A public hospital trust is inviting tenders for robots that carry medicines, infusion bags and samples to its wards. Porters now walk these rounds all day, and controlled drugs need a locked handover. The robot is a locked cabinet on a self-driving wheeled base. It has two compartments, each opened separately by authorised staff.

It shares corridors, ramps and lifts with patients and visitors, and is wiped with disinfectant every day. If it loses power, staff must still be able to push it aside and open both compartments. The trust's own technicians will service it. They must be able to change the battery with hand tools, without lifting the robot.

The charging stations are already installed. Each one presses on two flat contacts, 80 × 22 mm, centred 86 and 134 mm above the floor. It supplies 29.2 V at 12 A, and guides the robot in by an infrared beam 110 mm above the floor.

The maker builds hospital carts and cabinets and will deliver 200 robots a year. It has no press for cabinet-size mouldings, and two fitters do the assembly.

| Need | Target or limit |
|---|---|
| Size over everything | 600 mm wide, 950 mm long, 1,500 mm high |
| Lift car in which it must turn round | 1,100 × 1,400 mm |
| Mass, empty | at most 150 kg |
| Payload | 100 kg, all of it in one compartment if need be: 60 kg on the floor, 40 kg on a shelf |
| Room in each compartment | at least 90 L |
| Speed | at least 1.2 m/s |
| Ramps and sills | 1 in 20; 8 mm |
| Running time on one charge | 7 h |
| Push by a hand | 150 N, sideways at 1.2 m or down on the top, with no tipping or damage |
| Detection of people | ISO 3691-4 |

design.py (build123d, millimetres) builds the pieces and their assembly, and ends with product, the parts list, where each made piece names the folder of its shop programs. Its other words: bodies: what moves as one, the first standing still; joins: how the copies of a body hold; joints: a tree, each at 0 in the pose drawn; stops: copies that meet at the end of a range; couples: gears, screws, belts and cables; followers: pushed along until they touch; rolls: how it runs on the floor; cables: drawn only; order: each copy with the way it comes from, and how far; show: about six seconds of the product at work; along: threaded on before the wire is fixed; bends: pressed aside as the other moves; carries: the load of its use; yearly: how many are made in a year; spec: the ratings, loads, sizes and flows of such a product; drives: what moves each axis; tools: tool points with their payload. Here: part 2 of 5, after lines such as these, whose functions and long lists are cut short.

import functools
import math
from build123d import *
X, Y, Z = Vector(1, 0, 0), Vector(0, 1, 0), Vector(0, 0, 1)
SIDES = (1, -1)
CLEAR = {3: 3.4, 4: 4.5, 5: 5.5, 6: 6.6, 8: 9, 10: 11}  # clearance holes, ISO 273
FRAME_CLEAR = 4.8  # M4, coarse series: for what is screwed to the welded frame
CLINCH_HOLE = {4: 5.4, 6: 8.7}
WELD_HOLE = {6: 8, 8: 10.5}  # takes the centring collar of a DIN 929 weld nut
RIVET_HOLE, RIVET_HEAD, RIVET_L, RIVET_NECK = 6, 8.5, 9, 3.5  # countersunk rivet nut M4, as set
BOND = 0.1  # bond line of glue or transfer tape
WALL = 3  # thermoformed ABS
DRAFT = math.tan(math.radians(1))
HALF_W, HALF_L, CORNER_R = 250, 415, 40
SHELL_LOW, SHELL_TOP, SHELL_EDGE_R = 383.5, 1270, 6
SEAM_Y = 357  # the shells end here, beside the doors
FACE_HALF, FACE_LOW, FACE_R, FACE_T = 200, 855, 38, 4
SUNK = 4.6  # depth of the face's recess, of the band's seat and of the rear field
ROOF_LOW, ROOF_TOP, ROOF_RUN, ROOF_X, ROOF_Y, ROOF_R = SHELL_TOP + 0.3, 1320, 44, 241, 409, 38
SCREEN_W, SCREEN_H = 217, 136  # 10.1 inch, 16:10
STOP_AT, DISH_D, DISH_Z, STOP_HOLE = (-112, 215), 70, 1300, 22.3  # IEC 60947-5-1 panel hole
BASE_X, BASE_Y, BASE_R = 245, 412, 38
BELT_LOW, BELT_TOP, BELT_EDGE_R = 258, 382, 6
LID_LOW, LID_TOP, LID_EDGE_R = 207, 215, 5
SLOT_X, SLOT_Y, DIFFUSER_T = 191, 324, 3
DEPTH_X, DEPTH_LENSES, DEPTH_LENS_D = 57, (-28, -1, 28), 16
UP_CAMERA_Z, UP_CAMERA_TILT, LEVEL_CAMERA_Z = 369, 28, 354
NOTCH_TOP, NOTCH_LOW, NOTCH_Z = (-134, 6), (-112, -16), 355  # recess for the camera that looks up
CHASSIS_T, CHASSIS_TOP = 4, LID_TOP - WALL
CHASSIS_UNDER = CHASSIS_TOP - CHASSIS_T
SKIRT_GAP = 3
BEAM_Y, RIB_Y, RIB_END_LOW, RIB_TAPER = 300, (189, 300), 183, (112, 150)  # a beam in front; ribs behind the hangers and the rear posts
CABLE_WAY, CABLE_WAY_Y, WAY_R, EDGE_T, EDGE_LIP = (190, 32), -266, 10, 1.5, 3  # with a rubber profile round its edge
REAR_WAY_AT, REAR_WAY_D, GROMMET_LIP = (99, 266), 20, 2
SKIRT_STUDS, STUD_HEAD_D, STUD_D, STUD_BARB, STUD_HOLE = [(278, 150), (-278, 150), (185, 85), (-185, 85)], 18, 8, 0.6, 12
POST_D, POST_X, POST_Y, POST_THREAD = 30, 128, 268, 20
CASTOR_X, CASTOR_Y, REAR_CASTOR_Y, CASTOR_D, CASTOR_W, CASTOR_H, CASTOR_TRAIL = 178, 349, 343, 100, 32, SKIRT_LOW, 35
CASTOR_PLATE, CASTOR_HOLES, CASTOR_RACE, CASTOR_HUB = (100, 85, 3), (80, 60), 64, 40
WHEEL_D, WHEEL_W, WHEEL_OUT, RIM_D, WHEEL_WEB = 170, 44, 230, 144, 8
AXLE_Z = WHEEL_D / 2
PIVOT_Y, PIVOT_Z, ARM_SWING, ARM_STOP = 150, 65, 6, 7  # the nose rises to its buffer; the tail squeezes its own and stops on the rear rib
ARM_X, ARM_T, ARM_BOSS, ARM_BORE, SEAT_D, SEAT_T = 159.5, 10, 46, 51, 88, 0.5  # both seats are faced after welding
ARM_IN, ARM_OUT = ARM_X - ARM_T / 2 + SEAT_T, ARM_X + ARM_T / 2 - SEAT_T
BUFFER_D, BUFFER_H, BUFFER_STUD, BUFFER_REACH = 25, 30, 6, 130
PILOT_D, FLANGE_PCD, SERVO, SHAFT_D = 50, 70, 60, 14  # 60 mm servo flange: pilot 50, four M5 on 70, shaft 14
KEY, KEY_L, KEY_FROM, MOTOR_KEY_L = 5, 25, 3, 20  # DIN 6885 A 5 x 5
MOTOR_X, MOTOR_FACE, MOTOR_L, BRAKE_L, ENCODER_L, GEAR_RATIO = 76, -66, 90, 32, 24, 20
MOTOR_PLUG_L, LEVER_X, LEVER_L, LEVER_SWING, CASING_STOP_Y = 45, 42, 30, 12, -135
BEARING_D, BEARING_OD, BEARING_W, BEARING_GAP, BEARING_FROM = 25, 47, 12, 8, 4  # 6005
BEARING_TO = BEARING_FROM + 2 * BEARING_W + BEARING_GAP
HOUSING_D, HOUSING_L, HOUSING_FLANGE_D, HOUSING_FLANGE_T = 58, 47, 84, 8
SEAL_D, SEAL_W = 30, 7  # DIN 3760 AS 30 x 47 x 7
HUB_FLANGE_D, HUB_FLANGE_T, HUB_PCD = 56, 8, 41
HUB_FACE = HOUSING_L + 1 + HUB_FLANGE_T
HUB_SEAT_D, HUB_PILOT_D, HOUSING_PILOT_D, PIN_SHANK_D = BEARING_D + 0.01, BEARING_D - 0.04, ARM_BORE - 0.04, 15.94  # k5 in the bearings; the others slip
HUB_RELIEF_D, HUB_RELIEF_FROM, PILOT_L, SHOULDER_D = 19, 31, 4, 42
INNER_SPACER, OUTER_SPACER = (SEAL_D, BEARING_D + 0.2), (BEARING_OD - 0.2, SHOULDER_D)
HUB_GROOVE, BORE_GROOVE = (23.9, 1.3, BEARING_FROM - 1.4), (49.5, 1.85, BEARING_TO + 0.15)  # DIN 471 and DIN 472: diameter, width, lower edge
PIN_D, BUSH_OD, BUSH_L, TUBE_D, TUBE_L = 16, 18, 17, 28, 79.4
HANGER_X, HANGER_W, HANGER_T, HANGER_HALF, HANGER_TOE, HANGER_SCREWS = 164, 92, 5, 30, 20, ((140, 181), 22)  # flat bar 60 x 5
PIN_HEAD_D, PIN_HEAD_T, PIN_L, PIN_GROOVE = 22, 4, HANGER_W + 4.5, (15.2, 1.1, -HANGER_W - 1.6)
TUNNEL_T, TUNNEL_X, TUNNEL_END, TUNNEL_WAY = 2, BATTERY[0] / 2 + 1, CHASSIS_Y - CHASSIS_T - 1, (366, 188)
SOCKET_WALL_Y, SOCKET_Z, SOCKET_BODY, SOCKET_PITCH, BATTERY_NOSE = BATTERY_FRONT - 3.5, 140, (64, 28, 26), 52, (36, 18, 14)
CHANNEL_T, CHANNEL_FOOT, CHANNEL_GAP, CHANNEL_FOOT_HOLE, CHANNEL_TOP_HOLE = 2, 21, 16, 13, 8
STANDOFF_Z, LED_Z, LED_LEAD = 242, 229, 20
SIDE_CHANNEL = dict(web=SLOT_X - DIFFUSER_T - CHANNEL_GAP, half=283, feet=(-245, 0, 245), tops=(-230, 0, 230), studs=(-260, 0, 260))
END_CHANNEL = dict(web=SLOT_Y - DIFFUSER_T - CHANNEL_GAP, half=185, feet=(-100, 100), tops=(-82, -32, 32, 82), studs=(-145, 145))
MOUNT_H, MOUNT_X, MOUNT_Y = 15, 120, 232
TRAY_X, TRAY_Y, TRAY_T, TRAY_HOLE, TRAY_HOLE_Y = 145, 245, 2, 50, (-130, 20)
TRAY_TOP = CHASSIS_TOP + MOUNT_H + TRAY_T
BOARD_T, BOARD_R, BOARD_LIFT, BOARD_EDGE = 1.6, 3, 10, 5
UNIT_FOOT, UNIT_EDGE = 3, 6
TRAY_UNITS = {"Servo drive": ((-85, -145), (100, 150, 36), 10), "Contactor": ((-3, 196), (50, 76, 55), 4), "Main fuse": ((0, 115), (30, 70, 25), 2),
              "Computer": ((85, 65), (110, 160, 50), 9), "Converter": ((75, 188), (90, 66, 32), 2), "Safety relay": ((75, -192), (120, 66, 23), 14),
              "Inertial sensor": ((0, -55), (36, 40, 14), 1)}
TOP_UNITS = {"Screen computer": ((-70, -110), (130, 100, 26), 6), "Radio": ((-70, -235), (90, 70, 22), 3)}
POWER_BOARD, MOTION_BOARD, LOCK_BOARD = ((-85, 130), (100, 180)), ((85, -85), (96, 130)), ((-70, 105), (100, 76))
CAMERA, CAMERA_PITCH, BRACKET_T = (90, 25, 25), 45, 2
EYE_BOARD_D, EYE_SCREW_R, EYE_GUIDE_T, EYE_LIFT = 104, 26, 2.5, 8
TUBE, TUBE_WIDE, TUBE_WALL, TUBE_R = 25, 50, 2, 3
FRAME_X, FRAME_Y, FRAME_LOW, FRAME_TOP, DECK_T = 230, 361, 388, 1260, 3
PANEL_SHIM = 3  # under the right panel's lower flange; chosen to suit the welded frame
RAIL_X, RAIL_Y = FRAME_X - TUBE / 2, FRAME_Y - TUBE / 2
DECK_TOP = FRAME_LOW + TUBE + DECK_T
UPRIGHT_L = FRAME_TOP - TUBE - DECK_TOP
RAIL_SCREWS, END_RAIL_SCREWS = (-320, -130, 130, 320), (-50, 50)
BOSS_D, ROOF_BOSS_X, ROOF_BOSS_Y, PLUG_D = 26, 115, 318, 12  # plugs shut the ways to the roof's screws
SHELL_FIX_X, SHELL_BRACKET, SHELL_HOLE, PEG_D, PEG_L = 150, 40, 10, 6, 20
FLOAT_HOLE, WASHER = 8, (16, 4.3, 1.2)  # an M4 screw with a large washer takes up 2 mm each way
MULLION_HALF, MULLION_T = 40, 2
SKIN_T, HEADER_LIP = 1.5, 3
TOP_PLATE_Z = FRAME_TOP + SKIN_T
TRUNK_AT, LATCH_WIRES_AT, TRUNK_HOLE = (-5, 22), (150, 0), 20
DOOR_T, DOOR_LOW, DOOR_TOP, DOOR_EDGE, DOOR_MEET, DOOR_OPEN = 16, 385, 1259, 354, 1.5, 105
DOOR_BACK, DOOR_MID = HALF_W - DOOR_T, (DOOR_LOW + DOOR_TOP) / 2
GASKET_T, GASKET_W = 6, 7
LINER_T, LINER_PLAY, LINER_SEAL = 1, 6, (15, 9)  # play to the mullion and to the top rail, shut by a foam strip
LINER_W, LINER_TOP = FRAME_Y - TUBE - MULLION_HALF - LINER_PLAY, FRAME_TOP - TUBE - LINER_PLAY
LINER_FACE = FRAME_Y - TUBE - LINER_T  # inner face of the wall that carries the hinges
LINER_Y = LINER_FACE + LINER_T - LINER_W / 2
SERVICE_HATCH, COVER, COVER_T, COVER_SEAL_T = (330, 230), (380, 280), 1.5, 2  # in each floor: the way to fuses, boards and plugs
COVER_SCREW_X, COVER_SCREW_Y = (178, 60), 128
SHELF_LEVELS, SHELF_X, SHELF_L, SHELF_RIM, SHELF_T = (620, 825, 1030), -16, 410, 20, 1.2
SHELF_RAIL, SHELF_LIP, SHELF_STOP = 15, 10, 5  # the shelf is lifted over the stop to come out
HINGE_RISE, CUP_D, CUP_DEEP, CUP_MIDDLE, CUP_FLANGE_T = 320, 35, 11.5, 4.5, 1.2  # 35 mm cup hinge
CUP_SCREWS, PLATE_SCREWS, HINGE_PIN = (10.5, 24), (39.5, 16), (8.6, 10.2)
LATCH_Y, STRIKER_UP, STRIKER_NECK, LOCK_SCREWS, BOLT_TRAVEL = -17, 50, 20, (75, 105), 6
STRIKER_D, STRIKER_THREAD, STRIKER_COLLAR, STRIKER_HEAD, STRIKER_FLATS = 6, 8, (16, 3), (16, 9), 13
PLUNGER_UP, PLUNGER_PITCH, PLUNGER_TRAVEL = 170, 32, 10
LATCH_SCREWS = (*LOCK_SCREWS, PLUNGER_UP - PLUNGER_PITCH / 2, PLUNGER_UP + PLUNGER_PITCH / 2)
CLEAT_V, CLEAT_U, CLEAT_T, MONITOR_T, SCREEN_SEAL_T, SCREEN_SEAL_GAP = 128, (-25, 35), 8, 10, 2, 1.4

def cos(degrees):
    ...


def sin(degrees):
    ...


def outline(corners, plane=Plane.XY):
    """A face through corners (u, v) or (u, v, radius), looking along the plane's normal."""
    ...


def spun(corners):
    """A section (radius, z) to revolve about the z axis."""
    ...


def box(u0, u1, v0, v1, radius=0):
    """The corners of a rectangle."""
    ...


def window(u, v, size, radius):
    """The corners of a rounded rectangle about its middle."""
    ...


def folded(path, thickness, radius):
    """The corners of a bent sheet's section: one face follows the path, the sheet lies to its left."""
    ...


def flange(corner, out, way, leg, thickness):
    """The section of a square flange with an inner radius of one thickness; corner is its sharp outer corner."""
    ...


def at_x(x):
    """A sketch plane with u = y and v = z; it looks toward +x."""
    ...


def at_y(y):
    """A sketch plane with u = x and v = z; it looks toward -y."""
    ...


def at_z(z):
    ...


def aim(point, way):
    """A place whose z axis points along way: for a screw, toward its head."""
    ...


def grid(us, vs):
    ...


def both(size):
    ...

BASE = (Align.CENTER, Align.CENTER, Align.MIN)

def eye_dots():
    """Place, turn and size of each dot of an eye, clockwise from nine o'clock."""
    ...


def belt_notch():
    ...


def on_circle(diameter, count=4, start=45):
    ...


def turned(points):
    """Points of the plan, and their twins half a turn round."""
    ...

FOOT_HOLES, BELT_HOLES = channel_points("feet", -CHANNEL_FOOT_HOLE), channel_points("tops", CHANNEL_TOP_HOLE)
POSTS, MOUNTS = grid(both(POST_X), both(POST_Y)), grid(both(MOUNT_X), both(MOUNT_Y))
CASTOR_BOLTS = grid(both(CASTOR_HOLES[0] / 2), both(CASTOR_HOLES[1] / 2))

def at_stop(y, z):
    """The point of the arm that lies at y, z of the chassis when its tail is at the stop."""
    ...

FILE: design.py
def make_swing_arm():
    """The axle lies at the origin. The nose meets the front buffer; a straight land squeezes the rear one
    until it lies flat under the rear rib. The tail stands on the castor's pad."""
    pivot, pad, under = (PIVOT_Y, PIVOT_Z - AXLE_Z), REAR_CASTOR_Y - CASTOR_PLATE[1] / 2 - 0.3, CASTOR_H - AXLE_Z
    top = pivot[1] + (CHASSIS_UNDER - BUFFER_H - PIVOT_Z) * cos(ARM_SWING) - (BUFFER_REACH + BUFFER_D / 2) * sin(ARM_SWING)
    tail = REAR_CASTOR_Y + CASTOR_HOLES[1] / 2
    land = [(*at_stop(RIB_Y[1] + 10, RIB_END_LOW), 10), (*at_stop(PIVOT_Y + BUFFER_REACH - 20, RIB_END_LOW), 20)]
    edge = [(-ARM_BOSS, -ARM_BOSS, ARM_BOSS - 1), (PIVOT_Y + 22, -ARM_BOSS, 30), (pad - 12, under, 10), (pad, under), (pad, under + ARM_T), (tail, under + ARM_T), (tail, under + ARM_T + 8, 3),
            *land, (PIVOT_Y - 10, 24, 100), (PIVOT_Y - BUFFER_REACH + 12, top, 20), (-ARM_BOSS, top, 5)]
    with BuildPart() as arm:
        extrude(outline(edge), ARM_T)
        Hole(ARM_BORE / 2)
        with Locations((0, 0, 0), (0, 0, ARM_T)):
            Hole(SEAT_D / 2, SEAT_T)
        with Locations(*on_circle(FLANGE_PCD)):
            Hole(CLEAR[5] / 2)
        with Locations(pivot):
            Hole(TUBE_D / 2 + 0.15)
    return arm.part


def make_castor_pad():
    with BuildPart() as pad:
        with BuildSketch():
            RectangleRounded(*CASTOR_PLATE[:2], 7.5)
        extrude(amount=ARM_T)
        with Locations(*CASTOR_BOLTS):
            Hole(8 / 2)
    return pad.part


def make_pivot_tube():
    with BuildPart() as tube:
        Cylinder(TUBE_D / 2, TUBE_L, align=BASE)
        Hole(BUSH_OD / 2)
        chamfer(tube.edges().filter_by(GeomType.CIRCLE), 0.5)
    return tube.part


def make_pivot_pin():
    r, head, (root, width, groove) = PIN_SHANK_D / 2, PIN_HEAD_D / 2, PIN_GROOVE
    with BuildPart() as pin:
        revolve(spun([(0, PIN_HEAD_T), (head - 1, PIN_HEAD_T), (head, PIN_HEAD_T - 1), (head, 0), (r, 0), (r, groove + width), (root / 2, groove + width), (root / 2, groove),
                      (r, groove), (r, 1 - PIN_L), (r - 1, -PIN_L), (0, -PIN_L)]))
    return pin.part


def make_hanger():
    half, top = HANGER_W / 2, CHASSIS_UNDER - PIVOT_Z
    with BuildPart() as hanger:
        extrude(outline(folded([(half, -HANGER_TOE), (half, top), (-half, top), (-half, -HANGER_TOE)], HANGER_T, HANGER_T), at_y(0)), HANGER_HALF, both=True)
        with Locations(aim((0, 0, 0), X)):
            Hole(PIN_D / 2, HANGER_W)
        with Locations(*[(u - HANGER_X, v, top) for u, v in grid(HANGER_SCREWS[0], both(HANGER_SCREWS[1]))]):
            Hole(CLEAR[6] / 2, HANGER_T)
    return hanger.part


def make_bearing_housing():
    pilot, bore, body, rim = HOUSING_PILOT_D / 2, BEARING_OD / 2, HOUSING_D / 2, HOUSING_FLANGE_D / 2
    outside = [(pilot - 0.5, -PILOT_L), (pilot, 0.5 - PILOT_L), (pilot, 0), (rim - 0.5, 0), (rim, 0.5), (rim, HOUSING_FLANGE_T - 0.5), (rim - 0.5, HOUSING_FLANGE_T),
               (body, HOUSING_FLANGE_T), (body, HOUSING_L - 0.5), (body - 0.5, HOUSING_L)]
    groove = [(r, BORE_GROOVE[2] + v) for r, v in ((bore, BORE_GROOVE[1]), (BORE_GROOVE[0] / 2, BORE_GROOVE[1]), (BORE_GROOVE[0] / 2, 0), (bore, 0))]
    with BuildPart() as housing:
        revolve(spun(outside + [(bore + 0.5, HOUSING_L), (bore, HOUSING_L - 1)] + groove + [(bore, BEARING_FROM), (SHOULDER_D / 2, BEARING_FROM), (SHOULDER_D / 2, -PILOT_L)]))
        with Locations(*on_circle(FLANGE_PCD)):
            Hole(CLEAR[5] / 2, HOUSING_FLANGE_T)
    return housing.part


def make_hub():
    seat, land, rim, pilot, bore, back = HUB_SEAT_D / 2, SEAL_D / 2, HUB_FLANGE_D / 2, HUB_PILOT_D / 2, SHAFT_D / 2, HUB_FACE - HUB_FLANGE_T
    groove = [(r, HUB_GROOVE[2] + v) for r, v in ((seat, 0), (HUB_GROOVE[0] / 2, 0), (HUB_GROOVE[0] / 2, HUB_GROOVE[1]), (seat, HUB_GROOVE[1]))]
    with BuildPart() as hub:
        revolve(spun([(bore, -1), (bore + 0.5, -1.5), (seat - 0.8, -1.5), (seat, -0.7)] + groove + [
            (seat, BEARING_TO), (land - 0.5, BEARING_TO), (land, BEARING_TO + 1.5), (land, back), (rim - 0.5, back), (rim, back + 0.5), (rim, HUB_FACE - 0.5),
            (rim - 0.5, HUB_FACE), (pilot, HUB_FACE), (pilot, HUB_FACE + 4.5), (pilot - 0.5, HUB_FACE + 5),
            (HUB_RELIEF_D / 2, HUB_FACE + 5), (HUB_RELIEF_D / 2, HUB_RELIEF_FROM), (bore, HUB_RELIEF_FROM)]))
        extrude(outline(box(0, bore + 2.3, -KEY / 2, KEY / 2), at_z(-2)), HUB_FACE + 8, mode=Mode.SUBTRACT)  # DIN 6885 keyway
        with Locations(*[(*p, HUB_FACE) for p in on_circle(HUB_PCD)]):
            Hole(6 / 2, HUB_FLANGE_T)
    return hub.part


def ring(outer, inner, height):
    with BuildPart() as part:
        Cylinder(outer / 2, height, align=BASE)
        Hole(inner / 2)
    return part.part


def make_inner_spacer():
    return ring(*INNER_SPACER, BEARING_GAP)


def make_outer_spacer():
    return ring(*OUTER_SPACER, BEARING_GAP)


# ---------------------------------------------------------------- Slot lights, trays and brackets

def light_channel(web, half, feet, tops, studs):
    """A Z section: its foot clamps the lid, its web carries the lamps, its top carries the belt."""
    t = CHANNEL_T
    path = [(web - CHANNEL_FOOT, LID_TOP), (web, LID_TOP), (web, BELT_LOW - t), (web + CHANNEL_GAP - 0.5, BELT_LOW - t)]
    with BuildPart() as channel:
        extrude(outline(folded(path, t, t), at_y(0)), half, both=True)
        with Locations(*[(web - CHANNEL_FOOT_HOLE, v, LID_TOP) for v in feet]):
            Hole(CLEAR[4] / 2, t)
        with Locations(*[(web + CHANNEL_TOP_HOLE, v, BELT_LOW) for v in tops]):
            Hole(CLINCH_HOLE[4] / 2, t)
        with Locations(*[aim((web, v, STANDOFF_Z), X) for v in studs]):
            Hole(4.2 / 2, t)
        with Locations(aim((web, half - LED_LEAD, LED_Z), X)):
            Hole(7 / 2, t)  # the lamp's lead
    return channel.part


def diffuser(channel, half):
    with BuildPart() as strip:
        extrude(outline(box(-half, half, LID_TOP + 0.5, BELT_LOW - 0.5), at_x(channel["web"] + CHANNEL_GAP)), DIFFUSER_T)
        with Locations(*[aim((channel["web"] + CHANNEL_GAP, v, STANDOFF_Z), X) for v in channel["studs"]]):
            Hole(3.6 / 2, DIFFUSER_T)
    return strip.part


def make_side_channel():
    return light_channel(**SIDE_CHANNEL)


def make_end_channel():
    return light_channel(**END_CHANNEL)


def make_side_diffuser():
    return diffuser(SIDE_CHANNEL, SLOT_Y - DIFFUSER_T - 0.5)


def make_end_diffuser():
    return diffuser(END_CHANNEL, SLOT_X)


def unit_holes(size):
    """The holes in a bought unit's feet: four on a large one, two on a small one."""
    u, v = size[0] / 2 - UNIT_EDGE, size[1] / 2 - UNIT_EDGE
    return grid(both(u), both(v)) if min(size[:2]) > 80 else [(u, v), (-u, -v)]


def board_holes(size):
    """One in each corner; a long board has two more halfway."""
    return grid(both(size[0] / 2 - BOARD_EDGE), both(size[1] / 2 - BOARD_EDGE) + (0,) * (size[1] > 120))


def spread(things, holes):
    return [(at[0] + u, at[1] + v) for at, size, *_ in things for u, v in holes(size)]


def make_electronics_tray():
    with BuildPart() as tray:
        edges = [(-TRAY_X, TRAY_TOP + 12), (-TRAY_X, TRAY_TOP - TRAY_T), (TRAY_X, TRAY_TOP - TRAY_T), (TRAY_X, TRAY_TOP + 12)]
        extrude(outline(folded(edges, TRAY_T, TRAY_T), at_y(0)), TRAY_Y, both=True)
        for d, points in ((CLEAR[4], MOUNTS), (CLINCH_HOLE[4], spread(TRAY_UNITS.values(), unit_holes)), (4.2, spread([POWER_BOARD, MOTION_BOARD], board_holes)),
                          (TRAY_HOLE, grid([0], TRAY_HOLE_Y))):
            with Locations(*[(*p, TRAY_TOP) for p in points]):
                Hole(d / 2, TRAY_T)
    return tray.part


def belt_inside(z):
    """The y of the belt's inner face in front, at the height z."""
    return WALL + (BELT_TOP - z) * DRAFT - BASE_Y


BEZEL = Plane((-DEPTH_X, belt_inside(NOTCH_Z) + BOND, NOTCH_Z), X, (0, -cos(UP_CAMERA_TILT), sin(UP_CAMERA_TILT)))
BEZEL_MIDDLE = (UP_CAMERA_Z - NOTCH_Z) / cos(UP_CAMERA_TILT)
UP_CAMERA = BEZEL.location * Pos(0, BEZEL_MIDDLE, -2.3)  # the middle of each camera's front
LEVEL_CAMERA = Plane((DEPTH_X, belt_inside(LEVEL_CAMERA_Z) + 1, LEVEL_CAMERA_Z), X, -Y).location


def make_camera_bezel():
    low, front = NOTCH_Z - 10, belt_inside(NOTCH_Z - 10) + BOND
    with BuildPart() as recess:
        extrude(outline(belt_notch(), at_y(front + 25)), 40)
        split(bisect_by=BEZEL, keep=Keep.TOP)
    with BuildPart() as bezel:
        section = [(front, low), (front + 4, low), (front + 18, BELT_TOP), (belt_inside(BELT_TOP) + BOND, BELT_TOP)]
        extrude(outline(section, at_x(NOTCH_TOP[0] - 6)), NOTCH_TOP[1] - NOTCH_TOP[0] + 10)
        add(recess.part, mode=Mode.SUBTRACT)
        with Locations(UP_CAMERA * Pos(0, 0, 0.3)):
            Box(CAMERA[0] + 2, CAMERA[1] + 2, 30, align=(Align.CENTER, Align.CENTER, Align.MAX), mode=Mode.SUBTRACT)
            with Locations(*grid(DEPTH_LENSES, [0])):
                Hole(DEPTH_LENS_D / 2, 6)
    return bezel.part


def camera_bracket(camera):
    """A foot on the belt's floor, an upright, and a seat against the camera's back."""
    def back(up):
        p = (camera * Pos(0, up, -CAMERA[2])).position
        return p.Y, p.Z

    x, floor, knee = camera.position.X, BELT_LOW + WALL, back(-22)
    path = [back(CAMERA[1] / 2)] + ([knee] if abs(knee[0] - back(0)[0]) > 0.1 else []) + [(knee[0], floor), (-END_CHANNEL["web"] + 2, floor)]
    with BuildPart() as bracket:
        extrude(outline(folded(path, BRACKET_T, BRACKET_T), at_x(x)), 36, both=True)
        with Locations(*[(*p, floor) for p in BELT_HOLES if p[1] < -BEAM_Y and p[0] * x > 0]):
            Hole(CLEAR[4] / 2, BRACKET_T)
        with Locations(*[camera * Pos(u, 0, -CAMERA[2]) for u in both(CAMERA_PITCH / 2)]):
            Hole(CLEAR[3] / 2, BRACKET_T)
    return bracket.part


def make_up_camera_bracket():
    return camera_bracket(UP_CAMERA)


def make_level_camera_bracket():
    return camera_bracket(LEVEL_CAMERA)


def circuit_board(size):
    with BuildPart() as board:
        with BuildSketch():
            RectangleRounded(*size, BOARD_R)
        extrude(amount=BOARD_T)
        with Locations(*board_holes(size)):
            Hole(3.2 / 2)
    return board.part


def make_power_board():
    return circuit_board(POWER_BOARD[1])


def make_motion_board():
    return circuit_board(MOTION_BOARD[1])


def make_lock_board():
    return circuit_board(LOCK_BOARD[1])


EYE_SCREWS = on_circle(2 * EYE_SCREW_R, 3, 90)


def make_eye_board():
    with BuildPart() as board:
        Cylinder(EYE_BOARD_D / 2, BOARD_T, align=BASE)
        with Locations(*EYE_SCREWS):
            Hole(3.2 / 2)
    return board.part


def make_eye_guide():
    """Translucent pegs carry each lamp's light through the face; z = 0 is bonded to its back."""
    # The pegs are potted flush with clear resin and polished with the face, so that it wipes clean
    with BuildPart() as guide:
        with Locations((0, 0, -EYE_GUIDE_T)):
            Cylinder(EYE_BOARD_D / 2, EYE_GUIDE_T, align=BASE)
        with BuildSketch():
            for at, turn, (length, width) in eye_dots():
                with Locations(at):
                    SlotOverall(length - 0.6, width - 0.6, rotation=turn)
        extrude(amount=FACE_T + BOND)
        with Locations(*[(*p, -EYE_GUIDE_T - EYE_LIFT) for p in EYE_SCREWS]):
            Cylinder(3.6, EYE_LIFT, align=BASE)
            Hole(2.3 / 2, EYE_LIFT + 1)
    return guide.part


# ---------------------------------------------------------------- Cabinet frame

def frame_tube(length, holes, width=TUBE):
    """A box section along z about its middle; holes: (diameter, point on the skin, outward). Those for rivet nuts are countersunk."""
    with BuildPart() as tube:
        with BuildSketch(at_z(-length / 2)):
            RectangleRounded(width, TUBE, TUBE_R)
            RectangleRounded(width - 2 * TUBE_WALL, TUBE - 2 * TUBE_WALL, TUBE_R - TUBE_WALL, mode=Mode.SUBTRACT)
        extrude(amount=length)
        for d, point, way in holes:
            with Locations(aim(point, way)):
                if d == RIVET_HOLE:
                    CounterSinkHole(d / 2, RIVET_HEAD / 2, TUBE_WALL + 1.5, 90)
                else:
                    Hole(d / 2, TUBE_WALL + 1.5)
    return tube.part


CROSS_L = 2 * (FRAME_X - TUBE)
UPRIGHT_MID = DECK_TOP + UPRIGHT_L / 2
HINGE_Z = [DOOR_MID + v for v in both(HINGE_RISE)]
WALL_SCREW_X = DOOR_BACK - PLATE_SCREWS[0]
WALL_SCREW_Z = [z + v for z in HINGE_Z for v in both(PLATE_SCREWS[1])]
TIE_Z = (max(WALL_SCREW_Z), min(WALL_SCREW_Z))


def make_long_rail():
    return frame_tube(2 * FRAME_Y, [(RIVET_HOLE, (0, TUBE / 2, v), Y) for v in RAIL_SCREWS])


def make_cross_rail():
    return frame_tube(CROSS_L, [(RIVET_HOLE, (0, TUBE / 2, v), Y) for v in END_RAIL_SCREWS + both(SHELL_FIX_X)])


def make_bearer():
    return frame_tube(CROSS_L, [(d, (0, s * TUBE / 2, v), s * Y) for d, s in ((16, 1), (CLEAR[8], -1)) for v in both(POST_X)], TUBE_WIDE)


def make_hinge_post():
    """Drilled on both sides, so that it serves either end. Posts and mullion are welded in a jig, on the sides that face away from the liners."""
    u = WALL_SCREW_X - FRAME_X + TUBE_WIDE / 2
    return frame_tube(UPRIGHT_L, [(RIVET_HOLE, (u, s * TUBE / 2, z - UPRIGHT_MID), s * Y) for s in SIDES for z in WALL_SCREW_Z], TUBE_WIDE)


def make_corner_post():
    return frame_tube(UPRIGHT_L, [(RIVET_HOLE, (0, TUBE / 2, z - UPRIGHT_MID), Y) for z in TIE_Z])


COVER_SCREWS = grid([s * u for u in COVER_SCREW_X for s in SIDES], both(COVER_SCREW_Y)) + grid(both(COVER_SCREW_X[0]), [0])
DECK_SCREWS = [(u, y + v) for y in both(-LINER_Y) for u, v in COVER_SCREWS]


def make_deck():
    with BuildPart() as deck:
        extrude(outline(box(-FRAME_X, FRAME_X, -FRAME_Y, FRAME_Y, 3), at_z(DECK_TOP)), -DECK_T)
        for v in both(LINER_Y):
            extrude(outline(window(0, v, SERVICE_HATCH, WAY_R), at_z(DECK_TOP)), -DECK_T, mode=Mode.SUBTRACT)
        with Locations((*TRUNK_AT, DECK_TOP), (*LATCH_WIRES_AT, DECK_TOP)):
            Hole(TRUNK_HOLE / 2, DECK_T)
        with Locations(*[(*p, DECK_TOP) for p in DECK_SCREWS]):
            Hole(4 / 2, DECK_T)
    return deck.part


def make_mullion():
    t, back = MULLION_T, FRAME_X - TUBE_WIDE
    ups = [(22, STRIKER_UP), (10, PLUNGER_UP)] + [(CLEAR[4], v) for v in LATCH_SCREWS]
    with BuildPart() as mullion:
        path = [(back, -MULLION_HALF), (FRAME_X, -MULLION_HALF), (FRAME_X, MULLION_HALF), (back, MULLION_HALF)]
        extrude(outline(folded(path, t, t), at_z(DECK_TOP)), UPRIGHT_L)
        for d, up in ups:
            with Locations(*[aim((FRAME_X, s * LATCH_Y, DOOR_MID + s * up), X) for s in SIDES]):
                Hole(d / 2, t)
    return mullion.part


TOP_PLATE_SCREWS = grid(END_RAIL_SCREWS, both(RAIL_Y))
ROOF_BOSSES = grid(both(ROOF_BOSS_X), both(ROOF_BOSS_Y))
SHELL_FIXINGS = turned(grid(both(SHELL_FIX_X), [-RAIL_Y]))


def make_top_plate():
    clear = grid([RAIL_X], RAIL_SCREWS) + TOP_PLATE_SCREWS + SHELL_FIXINGS
    with BuildPart() as plate:
        extrude(outline(box(TUBE + 1 - FRAME_X, FRAME_X, 1 - SEAM_Y, SEAM_Y - 1, 3), at_z(FRAME_TOP)), SKIN_T)
        for d, points in ((FRAME_CLEAR, clear), (CLINCH_HOLE[4], spread(TOP_UNITS.values(), unit_holes)), (4.2, spread([LOCK_BOARD], board_holes)),
                          (FLOAT_HOLE, ROOF_BOSSES), (TRUNK_HOLE, [TRUNK_AT, LATCH_WIRES_AT]), (76, [STOP_AT])):
            with Locations(*[(*p, FRAME_TOP) for p in points]):
                Hole(d / 2, SKIN_T)
    return plate.part


def header_section():
    lip = TOP_PLATE_Z + HEADER_LIP
    return [(FRAME_X - TUBE, TOP_PLATE_Z), (HALF_W, TOP_PLATE_Z, 0.5), (HALF_W, SHELL_TOP, SHELL_EDGE_R), (FRAME_X + 3, SHELL_TOP, 0.5), (FRAME_X + 3, lip, 1), (FRAME_X - TUBE, lip, 0.5)]


def make_header():
    with BuildPart() as header:
        extrude(outline(header_section(), at_y(0)), SEAM_Y - 1, both=True)
        with Locations(*[(RAIL_X, v, TOP_PLATE_Z) for v in RAIL_SCREWS]):
            Hole(FRAME_CLEAR / 2, HEADER_LIP)
    return header.part


def pan(half_u, half_v, thickness, leg_u, leg_v):
    """A sheet with its outer face on z = 0 and four flanges folded up."""
    with BuildPart() as sheet:
        flat_u, flat_v = half_u - 2 * thickness, half_v - 2 * thickness
        extrude(outline(box(-flat_u, flat_u, -flat_v, flat_v)), thickness)
        for s in SIDES:
            extrude(flange((s * half_u, 0, 0), s * X, Z, leg_u, thickness), flat_v, both=True)
            extrude(flange((0, s * half_v, 0), s * Y, Z, leg_v, thickness), flat_u, both=True)
    return sheet.part


def make_right_panel():
    half = (FRAME_TOP - FRAME_LOW + PANEL_SHIM) / 2 + SKIN_T
    with BuildPart() as sheet:
        add(pan(DOOR_EDGE, half, SKIN_T, DOOR_T, HALF_W - FRAME_X + TUBE))
        with Locations(*[aim((u, s * half, HALF_W - RAIL_X), Y) for s in SIDES for u in RAIL_SCREWS]):
            Hole(FRAME_CLEAR / 2, SKIN_T)
    return sheet.part


def boss_core(length):
    """A boss's hollow, (radius, z): the insert's hole, then a drafted core."""
    return [(2.5, 0), (2.425, 8), (3.6, 8), (3.6 + (length - 8) * DRAFT, length)]


def boss(length):
    """Its wide end is bonded to the roof, in a jig that takes the rim; the end on z = 0 takes a heat-set insert."""
    with BuildPart() as part:
        revolve(spun([(5.5, 0), (5.5 + length * DRAFT, length - 2.5, 1.5), (BOSS_D / 2, length - 2.5), (BOSS_D / 2, length)] + boss_core(length)[::-1]))
    return part.part

def make_shell_bracket():
    """Bonded to a shell in a jig that takes its rim. At the top it is screwed down; at the foot its grommet slides on a peg, so the shell can grow."""
    shell = RAIL_Y + SUNK + WALL + BOND - HALF_L
    with BuildPart() as bracket:
        extrude(outline(folded([(SHELL_HOLE, 0), (shell, 0), (shell, -SHELL_BRACKET)], BRACKET_T, BRACKET_T), at_x(0)), SHELL_BRACKET / 2, both=True)
        Hole(SHELL_HOLE / 2, BRACKET_T)
    return bracket.part


def make_roof_boss():
    return boss(ROOF_TOP - WALL - BOND - TOP_PLATE_Z)


def make_screen_cleat():
    with BuildPart() as cleat:
        extrude(outline(box(CLEAT_U[0] - 12, CLEAT_U[1] + 12, -9, 9, 3)), CLEAT_T)
        with Locations(*grid(CLEAT_U, [0])):
            Hole(2.5)
    return cleat.part


def make_screen_gasket():
    """Closed-cell foam, drawn free; the screen's bezel presses it under the roof."""
    with BuildPart() as gasket:
        extrude(outline(window(0, 0, (SCREEN_H + 22, SCREEN_W + 17), 4)), -SCREEN_SEAL_T)
        extrude(outline(window(0, 0, (SCREEN_H + 4, SCREEN_W + 2), 3)), -SCREEN_SEAL_T, mode=Mode.SUBTRACT)
    return gasket.part


# ---------------------------------------------------------------- Liners and doors

PLUG_HOLES = grid(both(ROOF_BOSS_X), both(ROOF_BOSS_Y - LINER_Y))  # one pair lies under the roof's screws, at either end


def make_liner_wrap():
    """Floor, back and ceiling of a compartment, about its middle plane."""
    path = [(FRAME_X - 0.5, LINER_TOP), (1 - FRAME_X, LINER_TOP), (1 - FRAME_X, DECK_TOP), (FRAME_X - 0.5, DECK_TOP)]
    with BuildPart() as wrap:
        extrude(outline(folded(path, LINER_T, 2 * LINER_T), at_y(0)), LINER_W / 2 - LINER_T, both=True)
        extrude(outline(window(0, 0, SERVICE_HATCH, WAY_R), at_z(DECK_TOP)), LINER_T, mode=Mode.SUBTRACT)
        with Locations(*[(*p, LINER_TOP) for p in PLUG_HOLES]):
            Hole(PLUG_D / 2, LINER_T)
        with Locations(*[(*p, DECK_TOP) for p in COVER_SCREWS]):
            Hole(FLOAT_HOLE / 2, LINER_T)
    return wrap.part


def make_liner_divider():
    edge = [(FRAME_X - 0.5, LINER_TOP), (1 - FRAME_X, LINER_TOP, 3 * LINER_T), (1 - FRAME_X, DECK_TOP, 3 * LINER_T), (FRAME_X - 0.5, DECK_TOP)]
    with BuildPart() as divider:
        extrude(outline(edge, at_y(0)), LINER_T / 2, both=True)
    return divider.part


def make_liner_wall():
    with BuildPart() as wall:
        add(make_liner_divider())
        with Locations(*[aim((u, 0, v), Y) for u, v in grid([WALL_SCREW_X], WALL_SCREW_Z) + grid([-RAIL_X], TIE_Z)]):
            Hole(FLOAT_HOLE / 2, LINER_T)
    return wall.part


def make_liner_seal():
    """It runs up the divider and over the ceiling, just inside the mouth; drawn free."""
    (width, t), side = LINER_SEAL, LINER_W / 2
    with BuildPart() as seal:
        edge = [(side, DECK_TOP), (side + t, DECK_TOP), (side + t, LINER_TOP + t, t), (-side, LINER_TOP + t), (-side, LINER_TOP), (side, LINER_TOP)]
        extrude(outline(edge, at_x(0)), width / 2, both=True)
    return seal.part


def cover_sheet(thickness):
    with BuildPart() as sheet:
        extrude(outline(window(0, 0, COVER, 12)), thickness)
        with Locations(*COVER_SCREWS):
            Hole(CLEAR[4] / 2)
    return sheet.part


def make_hatch_cover():
    """The compartment's floor, screwed to the deck from above: it can't be pushed up from the other compartment."""
    return cover_sheet(COVER_T)


def make_hatch_gasket():
    """Drawn free; the cover squeezes it by a fifth."""
    with BuildPart() as gasket:
        add(cover_sheet(COVER_SEAL_T))
        extrude(outline(window(0, 0, SERVICE_HATCH, WAY_R)), COVER_SEAL_T, mode=Mode.SUBTRACT)
    return gasket.part


def make_shelf_rail():
    """A channel: the shelf lies on its lower leg, between two stops, and the lip keeps it from tipping."""
    t, end, top = LINER_T, SHELF_L / 2 + 2, SHELF_RIM + SHELF_STOP + 2
    with BuildPart() as rail:
        extrude(outline(folded([(SHELF_LIP, top), (0, top), (0, -t), (SHELF_RAIL, -t)], t, t), at_x(0)), end - 2 * t, both=True)
        for s in SIDES:
            extrude(flange((s * end, (SHELF_RAIL + 4 * t) / 2, -t), s * X, Z, SHELF_STOP + t, t), (SHELF_RAIL - 4 * t) / 2, both=True)
    return rail.part


def make_shelf():
    """A tray that lies on the rails."""  # its corners are welded shut
    return pan(SHELF_L / 2, LINER_W / 2 - 2 * LINER_T - 1.5, SHELF_T, SHELF_RIM, SHELF_RIM)


def make_door_skin():
    return pan((DOOR_EDGE - DOOR_MEET) / 2, (DOOR_TOP - DOOR_LOW) / 2, SKIN_T, DOOR_T - SKIN_T, DOOR_T - SKIN_T)


CUP_HOLES = [(CUP_SCREWS[0] - LINER_FACE, z + v) for z in HINGE_Z for v in both(CUP_SCREWS[1])]


def make_door_back():
    with BuildPart() as back:
        extrude(outline(box(1 - DOOR_EDGE, -DOOR_MEET - 1, DOOR_LOW + 1, DOOR_TOP - 1, 1), at_x(DOOR_BACK)), SKIN_T)
        for d, points in ((CUP_D + 0.3, grid([CUP_MIDDLE - LINER_FACE], HINGE_Z)), (CLINCH_HOLE[4], CUP_HOLES), (CLINCH_HOLE[6], [(LATCH_Y, DOOR_MID + STRIKER_UP)])):
            with Locations(*[aim((DOOR_BACK, *p), X) for p in points]):
                Hole(d / 2, SKIN_T)
    return back.part


# A dust strip of soft foam (3 kPa), drawn free; the shut door squeezes it by a third. It stops at the two hinge cups.
# Strip and plunger press the striker on the bolt with 31 N. Dry friction at the striker and in the guide takes 40 N of the lock's 60.
GASKET_HEEL, GASKET_GAP = TUBE - TUBE_R - GASKET_W - FRAME_Y, CUP_D / 2 + 2


def make_door_gasket():
    heel, out, top, end, w = GASKET_HEEL, 2 * MULLION_T + GASKET_W - MULLION_HALF, DOOR_TOP - DOOR_MID - 8, HINGE_RISE + GASKET_GAP, GASKET_W
    outer, inner = [(out, top, w + 3), (heel, top, w + 3), (heel, end)], [(heel + w, end), (heel + w, top - w, 3), (out - w, top - w, 3)]
    half = outer + inner
    with BuildPart() as gasket:
        corners = [(c[0], DOOR_MID + s * c[1], *c[2:]) for s in SIDES for c in half[::s]]
        extrude(outline(corners, at_x(DOOR_BACK)), -GASKET_T)
    return gasket.part


def make_heel_gasket():
    """The dust strip between the hinges."""
    with BuildPart() as gasket:
        extrude(outline(box(GASKET_HEEL, GASKET_HEEL + GASKET_W, HINGE_Z[1] + GASKET_GAP, HINGE_Z[0] - GASKET_GAP), at_x(DOOR_BACK)), -GASKET_T)
    return gasket.part


def make_striker():
    """A mushroom pin, screwed into the door's back with thread lock; its cone leads the door into the lock's mouth, and the bolt springs in behind it."""
    with BuildPart() as striker:
        r, collar, head = STRIKER_D / 2, STRIKER_COLLAR[0] / 2, STRIKER_HEAD[0] / 2
        revolve(spun([(0, -STRIKER_THREAD), (r - 0.7, -STRIKER_THREAD), (r, 0.7 - STRIKER_THREAD), (r, -2), (r - 0.7, -2), (r - 0.7, 0), (collar, 0), (collar, STRIKER_COLLAR[1]),
                      (r, STRIKER_COLLAR[1]), (r, STRIKER_NECK), (head, STRIKER_NECK), (head, STRIKER_NECK + 1), (2, STRIKER_NECK + STRIKER_HEAD[1]), (0, STRIKER_NECK + STRIKER_HEAD[1])]))
        with Locations(*grid([0], both(STRIKER_FLATS / 2 + 2))):
            Box(STRIKER_COLLAR[0], 4, STRIKER_COLLAR[1], align=BASE, mode=Mode.SUBTRACT)
    return striker.part


# ---------------------------------------------------------------- Standard parts

CAP_HEADS = {3: (5.5, 2.5), 4: (7, 3), 5: (8.5, 4), 6: (10, 5), 8: (13, 6), 10: (16, 8)}  # ISO 4762: head, key
BUTTON_HEADS = {3: (5.7, 1.65, 2), 4: (7.6, 2.2, 2.5), 5: (9.5, 2.75, 3)}  # ISO 7380: head, height, key
NUTS = {4: (7, 3.2)}  # across flats, height
WELD_NUTS = {6: (11, 4.25, 0.75), 8: (14, 5.6, 0.9)}  # DIN 929, as welded: across flats, height above the sheet, collar
CLINCH_NUTS = {4: (7.9, 2), 6: (11, 4)}  # body, height
PITCH = {3: 0.5, 4: 0.7, 5: 0.8, 6: 1, 8: 1.25, 10: 1.5}


def hexagon(across, z):
    return outline(on_circle(across / cos(30), 6, 0), at_z(z))


def screw(d, length, head, key):
    """A head's section above a shank that points to -z, with its socket."""
    with BuildPart() as part:
        revolve(spun([(0, -length), (0.4 * d, -length), (d / 2, 0.1 * d - length)] + head + [(0, head[-1][1])]))
        extrude(hexagon(key, head[-1][1]), -0.4 * d, mode=Mode.SUBTRACT)
    return part.part


@functools.cache
def cap_screw(d, length):
    r, key = CAP_HEADS[d][0] / 2, CAP_HEADS[d][1]
    return screw(d, length, [(d / 2, 0), (r, 0), (r, 0.9 * d), (r - 0.1 * d, d)], key)


@functools.cache
def button_screw(d, length):
    across, height, key = BUTTON_HEADS[d]
    return screw(d, length, [(d / 2, 0), (across / 2, 0), (across / 2, 0.3 * height), (0.36 * across, 0.78 * height), (0.65 * key, height)], key)


@functools.cache
def countersunk_screw(d, length):
    return screw(d, length, [(d / 2, -0.62 * d), (1.12 * d, 0)], BUTTON_HEADS[d][2])


@functools.cache
def tapping_screw(d, length):
    return screw(d, length, [(d / 2, 0), (0.95 * d, 0), (0.95 * d, 0.48 * d), (0.62 * d, 0.83 * d)], 0.6 * d)


@functools.cache
def nut(d, collar=0):
    across, height = NUTS[d]
    with BuildPart() as part:
        extrude(hexagon(across, 0), height)
        Cylinder(0.47 * across, height + collar, align=BASE)
        Hole(d / 2)
    return part.part


@functools.cache
def weld_nut(d):
    """z = 0 is the sheet's face; the collar centres the nut in its hole."""
    across, height, collar = WELD_NUTS[d]
    with BuildPart() as part:
        extrude(hexagon(across, 0), height)
        with Locations((0, 0, -collar)):
            Cylinder(WELD_HOLE[d] / 2 - 0.05, collar, align=BASE)
        Hole(d / 2)
    return part.part


@functools.cache
def clinch_nut(d):
    (across, height), shank = CLINCH_NUTS[d], CLINCH_HOLE[d]
    with BuildPart() as part:
        revolve(spun([(d / 2, -0.9), (shank / 2, -0.9), (shank / 2, 0), (across / 2, 0), (across / 2, height), (d / 2, height)]))
    return part.part


def make_rivet_nut():
    r, head = RIVET_HOLE / 2, RIVET_HEAD / 2
    with BuildPart() as part:  # the collar that it folds behind the wall is left out
        revolve(spun([(2.35, 0), (head, 0), (r, r - head), (r, 0.4 - RIVET_L), (r - 0.4, -RIVET_L), (2, -RIVET_L), (2, -RIVET_NECK), (2.35, -RIVET_NECK)]))
    return part.part


def make_skirt_stud():
    """z = 0 is the skirt's inner face. Its ball snaps through a grommet in the chassis, so the skirt pulls off from outside."""
    head, neck, ball = STUD_HEAD_D / 2, STUD_D / 2, SKIRT_GAP + CHASSIS_T + GROMMET_LIP
    with BuildPart() as stud:
        revolve(spun([(0, BOND), (head, BOND), (head, SKIRT_GAP - GROMMET_LIP), (neck, SKIRT_GAP - GROMMET_LIP), (neck, ball), (neck + STUD_BARB, ball + 1), (neck + STUD_BARB, ball + 2), (2, ball + 6), (0, ball + 6)]))
    return stud.part


def make_peg():
    with BuildPart() as peg:
        Cylinder(PEG_D / 2, PEG_L, align=BASE)
        chamfer(peg.edges().sort_by(Axis.Z)[-1], 1)
    return peg.part


def make_hole_plug():
    shank, barb = PLUG_D / 2 - 0.05, PLUG_D / 2 + 0.32
    with BuildPart() as plug:
        revolve(spun([(0, 1.5), (7.75, 1.5, 0.5), (7.75, 0), (shank, 0), (shank, -LINER_T), (barb, -3.8), (shank - 0.5, -9.5), (shank - 1.1, -9.5), (shank - 1.1, 0), (0, 0)]))
        with Locations((0, 0, -5.4)), PolarLocations(PLUG_D / 2, 4):
            Box(6, 1.5, 8.8, mode=Mode.SUBTRACT)
    return plug.part


@functools.cache
def standoff(length):
    return ring(4.2, 3, length)


@functools.cache
def make_insert():
    with BuildPart() as insert:
        revolve(spun(box(2, 2.5, -6, 0)))
    return insert.part


def circlip(outer, inner, thickness):
    with BuildPart() as clip:
        add(ring(outer, inner, thickness))
        Box(outer, 3, thickness, align=(Align.MIN, Align.CENTER, Align.MIN), mode=Mode.SUBTRACT)
    return clip.part


def make_bush():
    with BuildPart() as bush:
        bore, seat, end = PIN_D / 2, BUSH_OD / 2, 1 - BUSH_L
        revolve(spun([(bore, 0.7), (bore + 0.3, 1), (12, 1, 0.2), (12, 0), (seat, 0), (seat, end + 0.8), (seat - 0.45, end), (bore, end)]))
    return bush.part


def make_seal():
    lip, rim = SEAL_D / 2, BEARING_OD / 2
    with BuildPart() as seal:
        revolve(spun([(rim, 0), (rim, SEAL_W), (lip, SEAL_W), (lip + 1.5, SEAL_W - 2), (lip, 2), (lip + 1, 0.5), (lip + 3, 1), (lip + 3, SEAL_W - 2), (rim - 2, SEAL_W - 2), (rim - 2, 0)]))
    return seal.part


KEYWAY = Plane((ARM_OUT + KEY_FROM + KEY_L / 2, SHAFT_D / 2 - 3, 0), X, Y)  # its floor, in the gearbox's shaft


def key_outline(plane):
    return outline(window(0, 0, (KEY_L, KEY), KEY / 2), plane)


def make_key():
    with BuildPart() as key:
        extrude(key_outline(Plane.XY), KEY)
        chamfer(key.edges().filter_by(Plane.XY), 0.3)
    return key.part


def edge_trim(size, panel_t):
    """A rubber U profile round an opening, in a sheet whose top lies on z = 0."""
    def rim(grow, z):
        return outline(window(0, 0, (size[0] + 2 * grow, size[1] + 2 * grow), WAY_R + grow), at_z(z))

    with BuildPart() as trim:
        extrude(rim(EDGE_LIP, 0), EDGE_T)
        extrude(rim(0, 0), -panel_t)
        extrude(rim(EDGE_LIP, -panel_t), -EDGE_T)
        extrude(rim(-EDGE_T, EDGE_T), -panel_t - 2 * EDGE_T, mode=Mode.SUBTRACT)
    return trim.part


def hatch_trim(u0, u1, v0, v1):
    """The edge trim of an opening in the chassis floor, in its place."""
    return Pos((u0 + u1) / 2, (v0 + v1) / 2, CHASSIS_TOP) * edge_trim((u1 - u0, v1 - v0), CHASSIS_T)


def grommet(hole, opening, panel_t):
    """It is pushed in from above, tapered lip first."""
    bore, seat, rim, lip = opening / 2, hole / 2, hole / 2 + 2.5, min(GROMMET_LIP, (hole - opening) / 2)
    with BuildPart() as part:
        revolve(spun([(bore, lip, 0.4), (rim, lip, 0.4 * lip), (rim, 0, 0.4 * lip), (seat, 0), (seat, -panel_t), (seat + 1.5, -panel_t), (seat - 0.5, -panel_t - lip), (bore, -panel_t - lip, 0.4)]))
    return part.part


def stud_plate():
    with BuildPart() as plate:
        revolve(spun([(0, -10), (1.5, -10), (2, -9.5), (2, 0), (7.2, 0), (7.2, 1.5), (0, 1.5)]))
    return plate.part


def make_mount_rubber():
    with BuildPart() as rubber:
        revolve(spun(box(0, 7.5, 1.5, MOUNT_H - 1.5)))
    return rubber.part


def make_buffer_foot():
    with BuildPart() as foot:
        revolve(spun([(0, -BUFFER_STUD), (2.4, -BUFFER_STUD), (3, 0.6 - BUFFER_STUD), (3, 0), (BUFFER_D / 2, 0), (BUFFER_D / 2, 2), (0, 2)]))
    return foot.part


def make_buffer_rubber():
    with BuildPart() as rubber:
        revolve(spun(box(0, BUFFER_D / 2, 2, BUFFER_H)))
    return rubber.part


# ---------------------------------------------------------------- Bought drive parts, about the axle of the left wheel

def servo_section(plane, relief=False):
    """The 60 mm square of motor and gearbox; with relief, its corners are cut back for the screws."""
    with BuildSketch(plane) as section:
        RectangleRounded(SERVO, SERVO, 4)
        if relief:
            with Locations(*on_circle(FLANGE_PCD + 5)):
                Rectangle(12.5, 12.5, mode=Mode.SUBTRACT)
    return section.sketch


def motor_plane(y):
    """Across the motor's axis; it looks toward the motor's tail."""
    return Plane((MOTOR_X, y, 0), X, -Y)


GEARBOX_FLANGE_T, MOTOR_FLANGE_T, CARRIER_X = 8, 8, 118
BRAKE_Y, ENCODER_Y = MOTOR_FACE - MOTOR_L, MOTOR_FACE - MOTOR_L - BRAKE_L
MOTOR_PLUGS = {"power": BRAKE_Y + 16, "brake": BRAKE_Y - BRAKE_L / 2, "encoder": ENCODER_Y - ENCODER_L / 2}
MOTOR_AXIS = Axis((MOTOR_X, 0, 0), Y)
MOTOR_PLUG_X = MOTOR_X + SERVO / 2 + MOTOR_PLUG_L  # the plugs point outward; their leads leave here
LEVER_AT = Vector(LEVER_X, MOTOR_PLUGS["brake"], 0)


def make_gearbox_case():
    """Its pilot is free in the arm's bore: the shaft centres it in the hub before its screws are drawn tight."""
    with BuildPart() as case:
        extrude(servo_section(at_x(ARM_IN)), -GEARBOX_FLANGE_T)
        with BuildSketch(at_x(ARM_IN + 3)):
            Circle(PILOT_D / 2 - 0.02)
        extrude(amount=-4)
        with BuildSketch(at_x(ARM_IN - 1)):
            Circle(SERVO / 2 - 1)
        extrude(amount=MOTOR_X - ARM_IN)
        extrude(servo_section(motor_plane(MOTOR_FACE)), MOTOR_FACE - SERVO / 2)
        with Locations(at_x(ARM_IN).location):
            with Locations(*on_circle(FLANGE_PCD)):
                Hole(5 / 2, GEARBOX_FLANGE_T + 1)
            Hole(10.1, ARM_IN - MOTOR_X + 12)
        with Locations(at_x(CARRIER_X - 0.2).location):
            Cylinder(21, 20.4, align=BASE, mode=Mode.SUBTRACT)
        with Locations(motor_plane(MOTOR_FACE).location):
            with Locations(*on_circle(FLANGE_PCD)):
                Hole(5 / 2, 12)
            Hole(PILOT_D / 2, 3.5)
            Hole(9.5, 10)
            Hole(6.2, -MOTOR_FACE)
            with Locations((0, 0, -34)):
                Cylinder(12.2, 26.2, align=BASE, mode=Mode.SUBTRACT)
    return case.part


def make_gearbox_output():
    with BuildPart() as shaft:
        r, tip = SHAFT_D / 2, ARM_OUT + KEY_FROM + KEY_L + 2
        revolve(outline([(MOTOR_X - 11, 0), (MOTOR_X - 11, 10), (CARRIER_X, 10), (CARRIER_X, 20.5), (CARRIER_X + 20, 20.5), (CARRIER_X + 20, 10),
                         (ARM_IN + 5, 10), (ARM_IN + 5, r), (tip - 0.8, r), (tip, r - 0.8), (tip, 0)]), Axis.X)
        extrude(key_outline(KEYWAY), KEY, mode=Mode.SUBTRACT)
    return shaft.part


def make_gearbox_input():
    with BuildPart() as sleeve:
        revolve(motor_plane(MOTOR_FACE) * spun([(0, -31), (SHAFT_D / 2, -31), (SHAFT_D / 2, -8), (12, -8), (12, -33.8), (6, -33.8), (6, MOTOR_FACE + 11), (0, MOTOR_FACE + 11)]), MOTOR_AXIS)
        extrude(motor_plane(MOTOR_FACE) * outline(box(0, SHAFT_D / 2 + 2.3, -KEY / 2, KEY / 2)), -31, mode=Mode.SUBTRACT)
    return sleeve.part


def motor_plug(kind, d):
    """A socket with the lead's plug screwed on."""
    r, length = d / 2, MOTOR_PLUG_L + 3
    with BuildPart() as plug:
        section = [(0, 0), (r, 0), (r, 10), (r + 2, 10), (r + 2, 22), (r, 22), (r, length - 10), (r - 2, length), (0, length)]
        revolve(outline([(MOTOR_PLUG_X - length + u, MOTOR_PLUGS[kind] + v) for v, u in section]), Axis((0, MOTOR_PLUGS[kind], 0), X))
    return plug.part


def make_motor_stator():
    with BuildPart() as stator:
        extrude(servo_section(motor_plane(MOTOR_FACE)), MOTOR_FLANGE_T)
        extrude(servo_section(motor_plane(MOTOR_FACE), True), MOTOR_L)
        add(motor_plug("power", 16))
        extrude(outline(box(LEVER_X - LEVER_L - 6, MOTOR_X - SERVO / 2 + 1, -6, 6), at_y(CASING_STOP_Y)), 4)  # stop for the release cable's casing
        with Locations(aim((LEVER_X - LEVER_L, CASING_STOP_Y, 0), Y)):
            Hole(2.1, 4)
        with Locations(motor_plane(MOTOR_FACE).location):
            with Locations(*on_circle(FLANGE_PCD)):
                Hole(CLEAR[5] / 2, MOTOR_FLANGE_T)
            with Locations((0, 0, -3)):
                Cylinder(PILOT_D / 2 - 0.02, 3, align=BASE)
            Hole(SHAFT_D / 2 + 0.05, MOTOR_L)
            with Locations((0, 0, 14)):
                Cylinder(15.5, MOTOR_L - 26, align=BASE, mode=Mode.SUBTRACT)
    return stator.part


def make_motor_rotor():
    r, tail = SHAFT_D / 2, MOTOR_L + BRAKE_L + 12
    with BuildPart() as rotor:
        section = [(0, -30), (r - 0.5, -30), (r, -29.5), (r, 14.3), (15, 14.3), (15, MOTOR_L - 12.3), (r, MOTOR_L - 12.3), (r, MOTOR_L - 1), (5, MOTOR_L - 1), (5, tail), (0, tail)]
        revolve(motor_plane(MOTOR_FACE) * spun(section), MOTOR_AXIS)
        extrude(motor_plane(MOTOR_FACE + 7) * outline(box(0, r + 2, -KEY / 2, KEY / 2)), -MOTOR_KEY_L)  # its key
    return rotor.part


def motor_can(y, length, bore_l, kind):
    with BuildPart() as can:
        with Locations(motor_plane(y).location):
            Cylinder(SERVO / 2 - 1, length, align=BASE)
            Hole(5.3, bore_l)
        add(motor_plug(kind, 11))
    return can.part


def make_motor_brake():
    with BuildPart() as brake:
        add(motor_can(BRAKE_Y, BRAKE_L, BRAKE_L, "brake"))
        with Locations(*[LEVER_AT + (2, 0, v) for v in both(5.1)]):  # fork for the release lever
            Box(14, 10, 4)
        with Locations(LEVER_AT):
            Cylinder(2, 10)
    return brake.part


def make_brake_lever():
    """Pulled toward the gearbox, it lifts the armature against the brake's springs."""
    with BuildPart() as lever:
        with BuildSketch(), Locations(LEVER_AT - LEVER_L / 2 * X):
            SlotCenterToCenter(LEVER_L, 8)
        extrude(amount=3, both=True)
        with Locations(LEVER_AT):
            Hole(2.05)
    return lever.part


def make_motor_encoder():
    return motor_can(ENCODER_Y, ENCODER_L, 13, "encoder")


WHEEL_FACE = WHEEL_OUT - ARM_OUT


def make_wheel_rim():
    rim, inner, web = RIM_D / 2, WHEEL_FACE - WHEEL_W, HUB_FACE + WHEEL_WEB
    with BuildPart() as wheel:
        revolve(spun([(BEARING_D / 2, HUB_FACE), (rim - 6, HUB_FACE, 5), (rim - 5, inner), (rim, inner), (rim, WHEEL_FACE), (rim - 6, WHEEL_FACE), (rim - 10, web, 2), (BEARING_D / 2, web)]))
        with Locations(*on_circle(HUB_PCD)):
            Hole(CLEAR[6] / 2)
        with Locations(*on_circle(0.63 * RIM_D, 6, 0)):
            Hole(12)
    return wheel.part


def make_tyre():
    with BuildPart() as tyre:
        revolve(spun([(RIM_D / 2, WHEEL_FACE - WHEEL_W), (WHEEL_D / 2, WHEEL_FACE - WHEEL_W, 7), (WHEEL_D / 2, WHEEL_FACE, 7), (RIM_D / 2, WHEEL_FACE)]))
    return tyre.part


# ---------------------------------------------------------------- Castors: the plate's top lies on z = 0, the wheel trails at +y

CASTOR_AXLE = Plane((0, CASTOR_TRAIL, CASTOR_D / 2 - CASTOR_H), Y, X)
FORK_T, FORK_TOP = 2.5, -CASTOR_PLATE[2] - 10


def make_castor_plate():
    t, race, crown = CASTOR_PLATE[2], CASTOR_RACE, FORK_TOP - FORK_T - 0.2
    with BuildPart() as plate:
        with BuildSketch():
            RectangleRounded(*CASTOR_PLATE[:2], 7.5)
            with GridLocations(*CASTOR_HOLES, 2, 2):
                Circle(CLEAR[8] / 2, mode=Mode.SUBTRACT)
        extrude(amount=-t)
        revolve(spun([(0, -t), (0.36 * race, -t), (0.46 * race, -t - 4.8), (6, -t - 4.8), (6, crown), (9, crown), (6, crown - 3), (0, crown - 3)]))  # race and king pin
    return plate.part


def make_castor_fork():
    half, axle = CASTOR_HUB / 2 + FORK_T, CASTOR_AXLE.origin.Z
    with BuildPart() as fork:
        extrude(outline(folded([(half, -CASTOR_H), (half, FORK_TOP), (-half, FORK_TOP), (-half, -CASTOR_H)], FORK_T, 1.5 * FORK_T), at_y(0)), CASTOR_D, both=True)
        side = [(-CASTOR_RACE / 2, FORK_TOP), (-CASTOR_RACE / 2, FORK_TOP - 12, 10), (CASTOR_TRAIL - 9, axle - 12, 14), (CASTOR_TRAIL + 15, axle - 12, 11), (CASTOR_RACE / 2, FORK_TOP)]
        extrude(outline(side, at_x(0)), CASTOR_D, both=True, mode=Mode.INTERSECT)
        revolve(spun([(0, FORK_TOP), (CASTOR_RACE / 2, FORK_TOP), (0.46 * CASTOR_RACE, FORK_TOP + 5), (0, FORK_TOP + 5)]))
        Hole(6.1, 20)
        with Locations(CASTOR_AXLE.location):
            Cylinder(4, 2 * half + 13)
        for s in SIDES:  # bolt head and nut
            extrude(CASTOR_AXLE * hexagon(13, s * half), s * 5.2)
    return fork.part


def make_castor_wheel():
    r, w, hub = CASTOR_D / 2, CASTOR_W / 2, CASTOR_HUB / 2 - 0.2
    side = [(4.1, hub), (10, hub), (10, 7), (0.66 * r, 7), (0.66 * r, w - 1), (0.76 * r, w - 1), (0.76 * r, w), (r, w, 5)]
    with BuildPart() as wheel:
        revolve(CASTOR_AXLE * spun(side + [(c[0], -c[1], *c[2:]) for c in side[::-1]]), Axis(CASTOR_AXLE.origin, X))
    return wheel.part


# ---------------------------------------------------------------- Bought electrics

SOCKET_H = 6


def block(w, d, z0, z1, radius=2, at=(0, 0)):
    with BuildPart() as part:
        extrude(outline(box(at[0] - w / 2, at[0] + w / 2, at[1] - d / 2, at[1] + d / 2, radius), at_z(z0)), z1 - z0)
    return part.part


def socket_places(size, count):
    rows = both(12) if count > 10 else (0,)
    count //= len(rows)
    row = [(k - (count - 1) / 2) * (max(size[:2]) - 8) / count for k in range(count)]
    return grid(row, rows) if size[0] > size[1] else grid(rows, row)


def unit(name):
    """A cased unit: feet at its corners, one or two rows of square sockets on top, cooling grooves beside them on the large ones."""
    _, size, count = {**TRAY_UNITS, **TOP_UNITS}[name]
    with BuildPart() as case:
        add(block(*size[:2], 0, size[2], 3))
        with Locations(*[(*p, UNIT_FOOT) for p in unit_holes(size)]):
            Box(2 * UNIT_EDGE, 2 * UNIT_EDGE, size[2], align=BASE, mode=Mode.SUBTRACT)
            Hole(CLEAR[4] / 2)
        with Locations(*[(*p, size[2]) for p in socket_places(size, count)]):
            Box(13, 13, SOCKET_H, align=BASE)
            with Locations((0, 0, SOCKET_H)):
                Box(10, 10, 2, mode=Mode.SUBTRACT)
        if size[1] > 120:
            with Locations(*[(s * u, 0, size[2]) for s in SIDES for u in range(16, 45, 7)]):
                Box(4, size[1], 20, mode=Mode.SUBTRACT)
    return case.part


SOCKET_FACE = SOCKET_WALL_Y - TUNNEL_T
SOCKET_SCREWS = [aim((u, SOCKET_FACE, SOCKET_Z), Y) for u in both(SOCKET_PITCH / 2)]
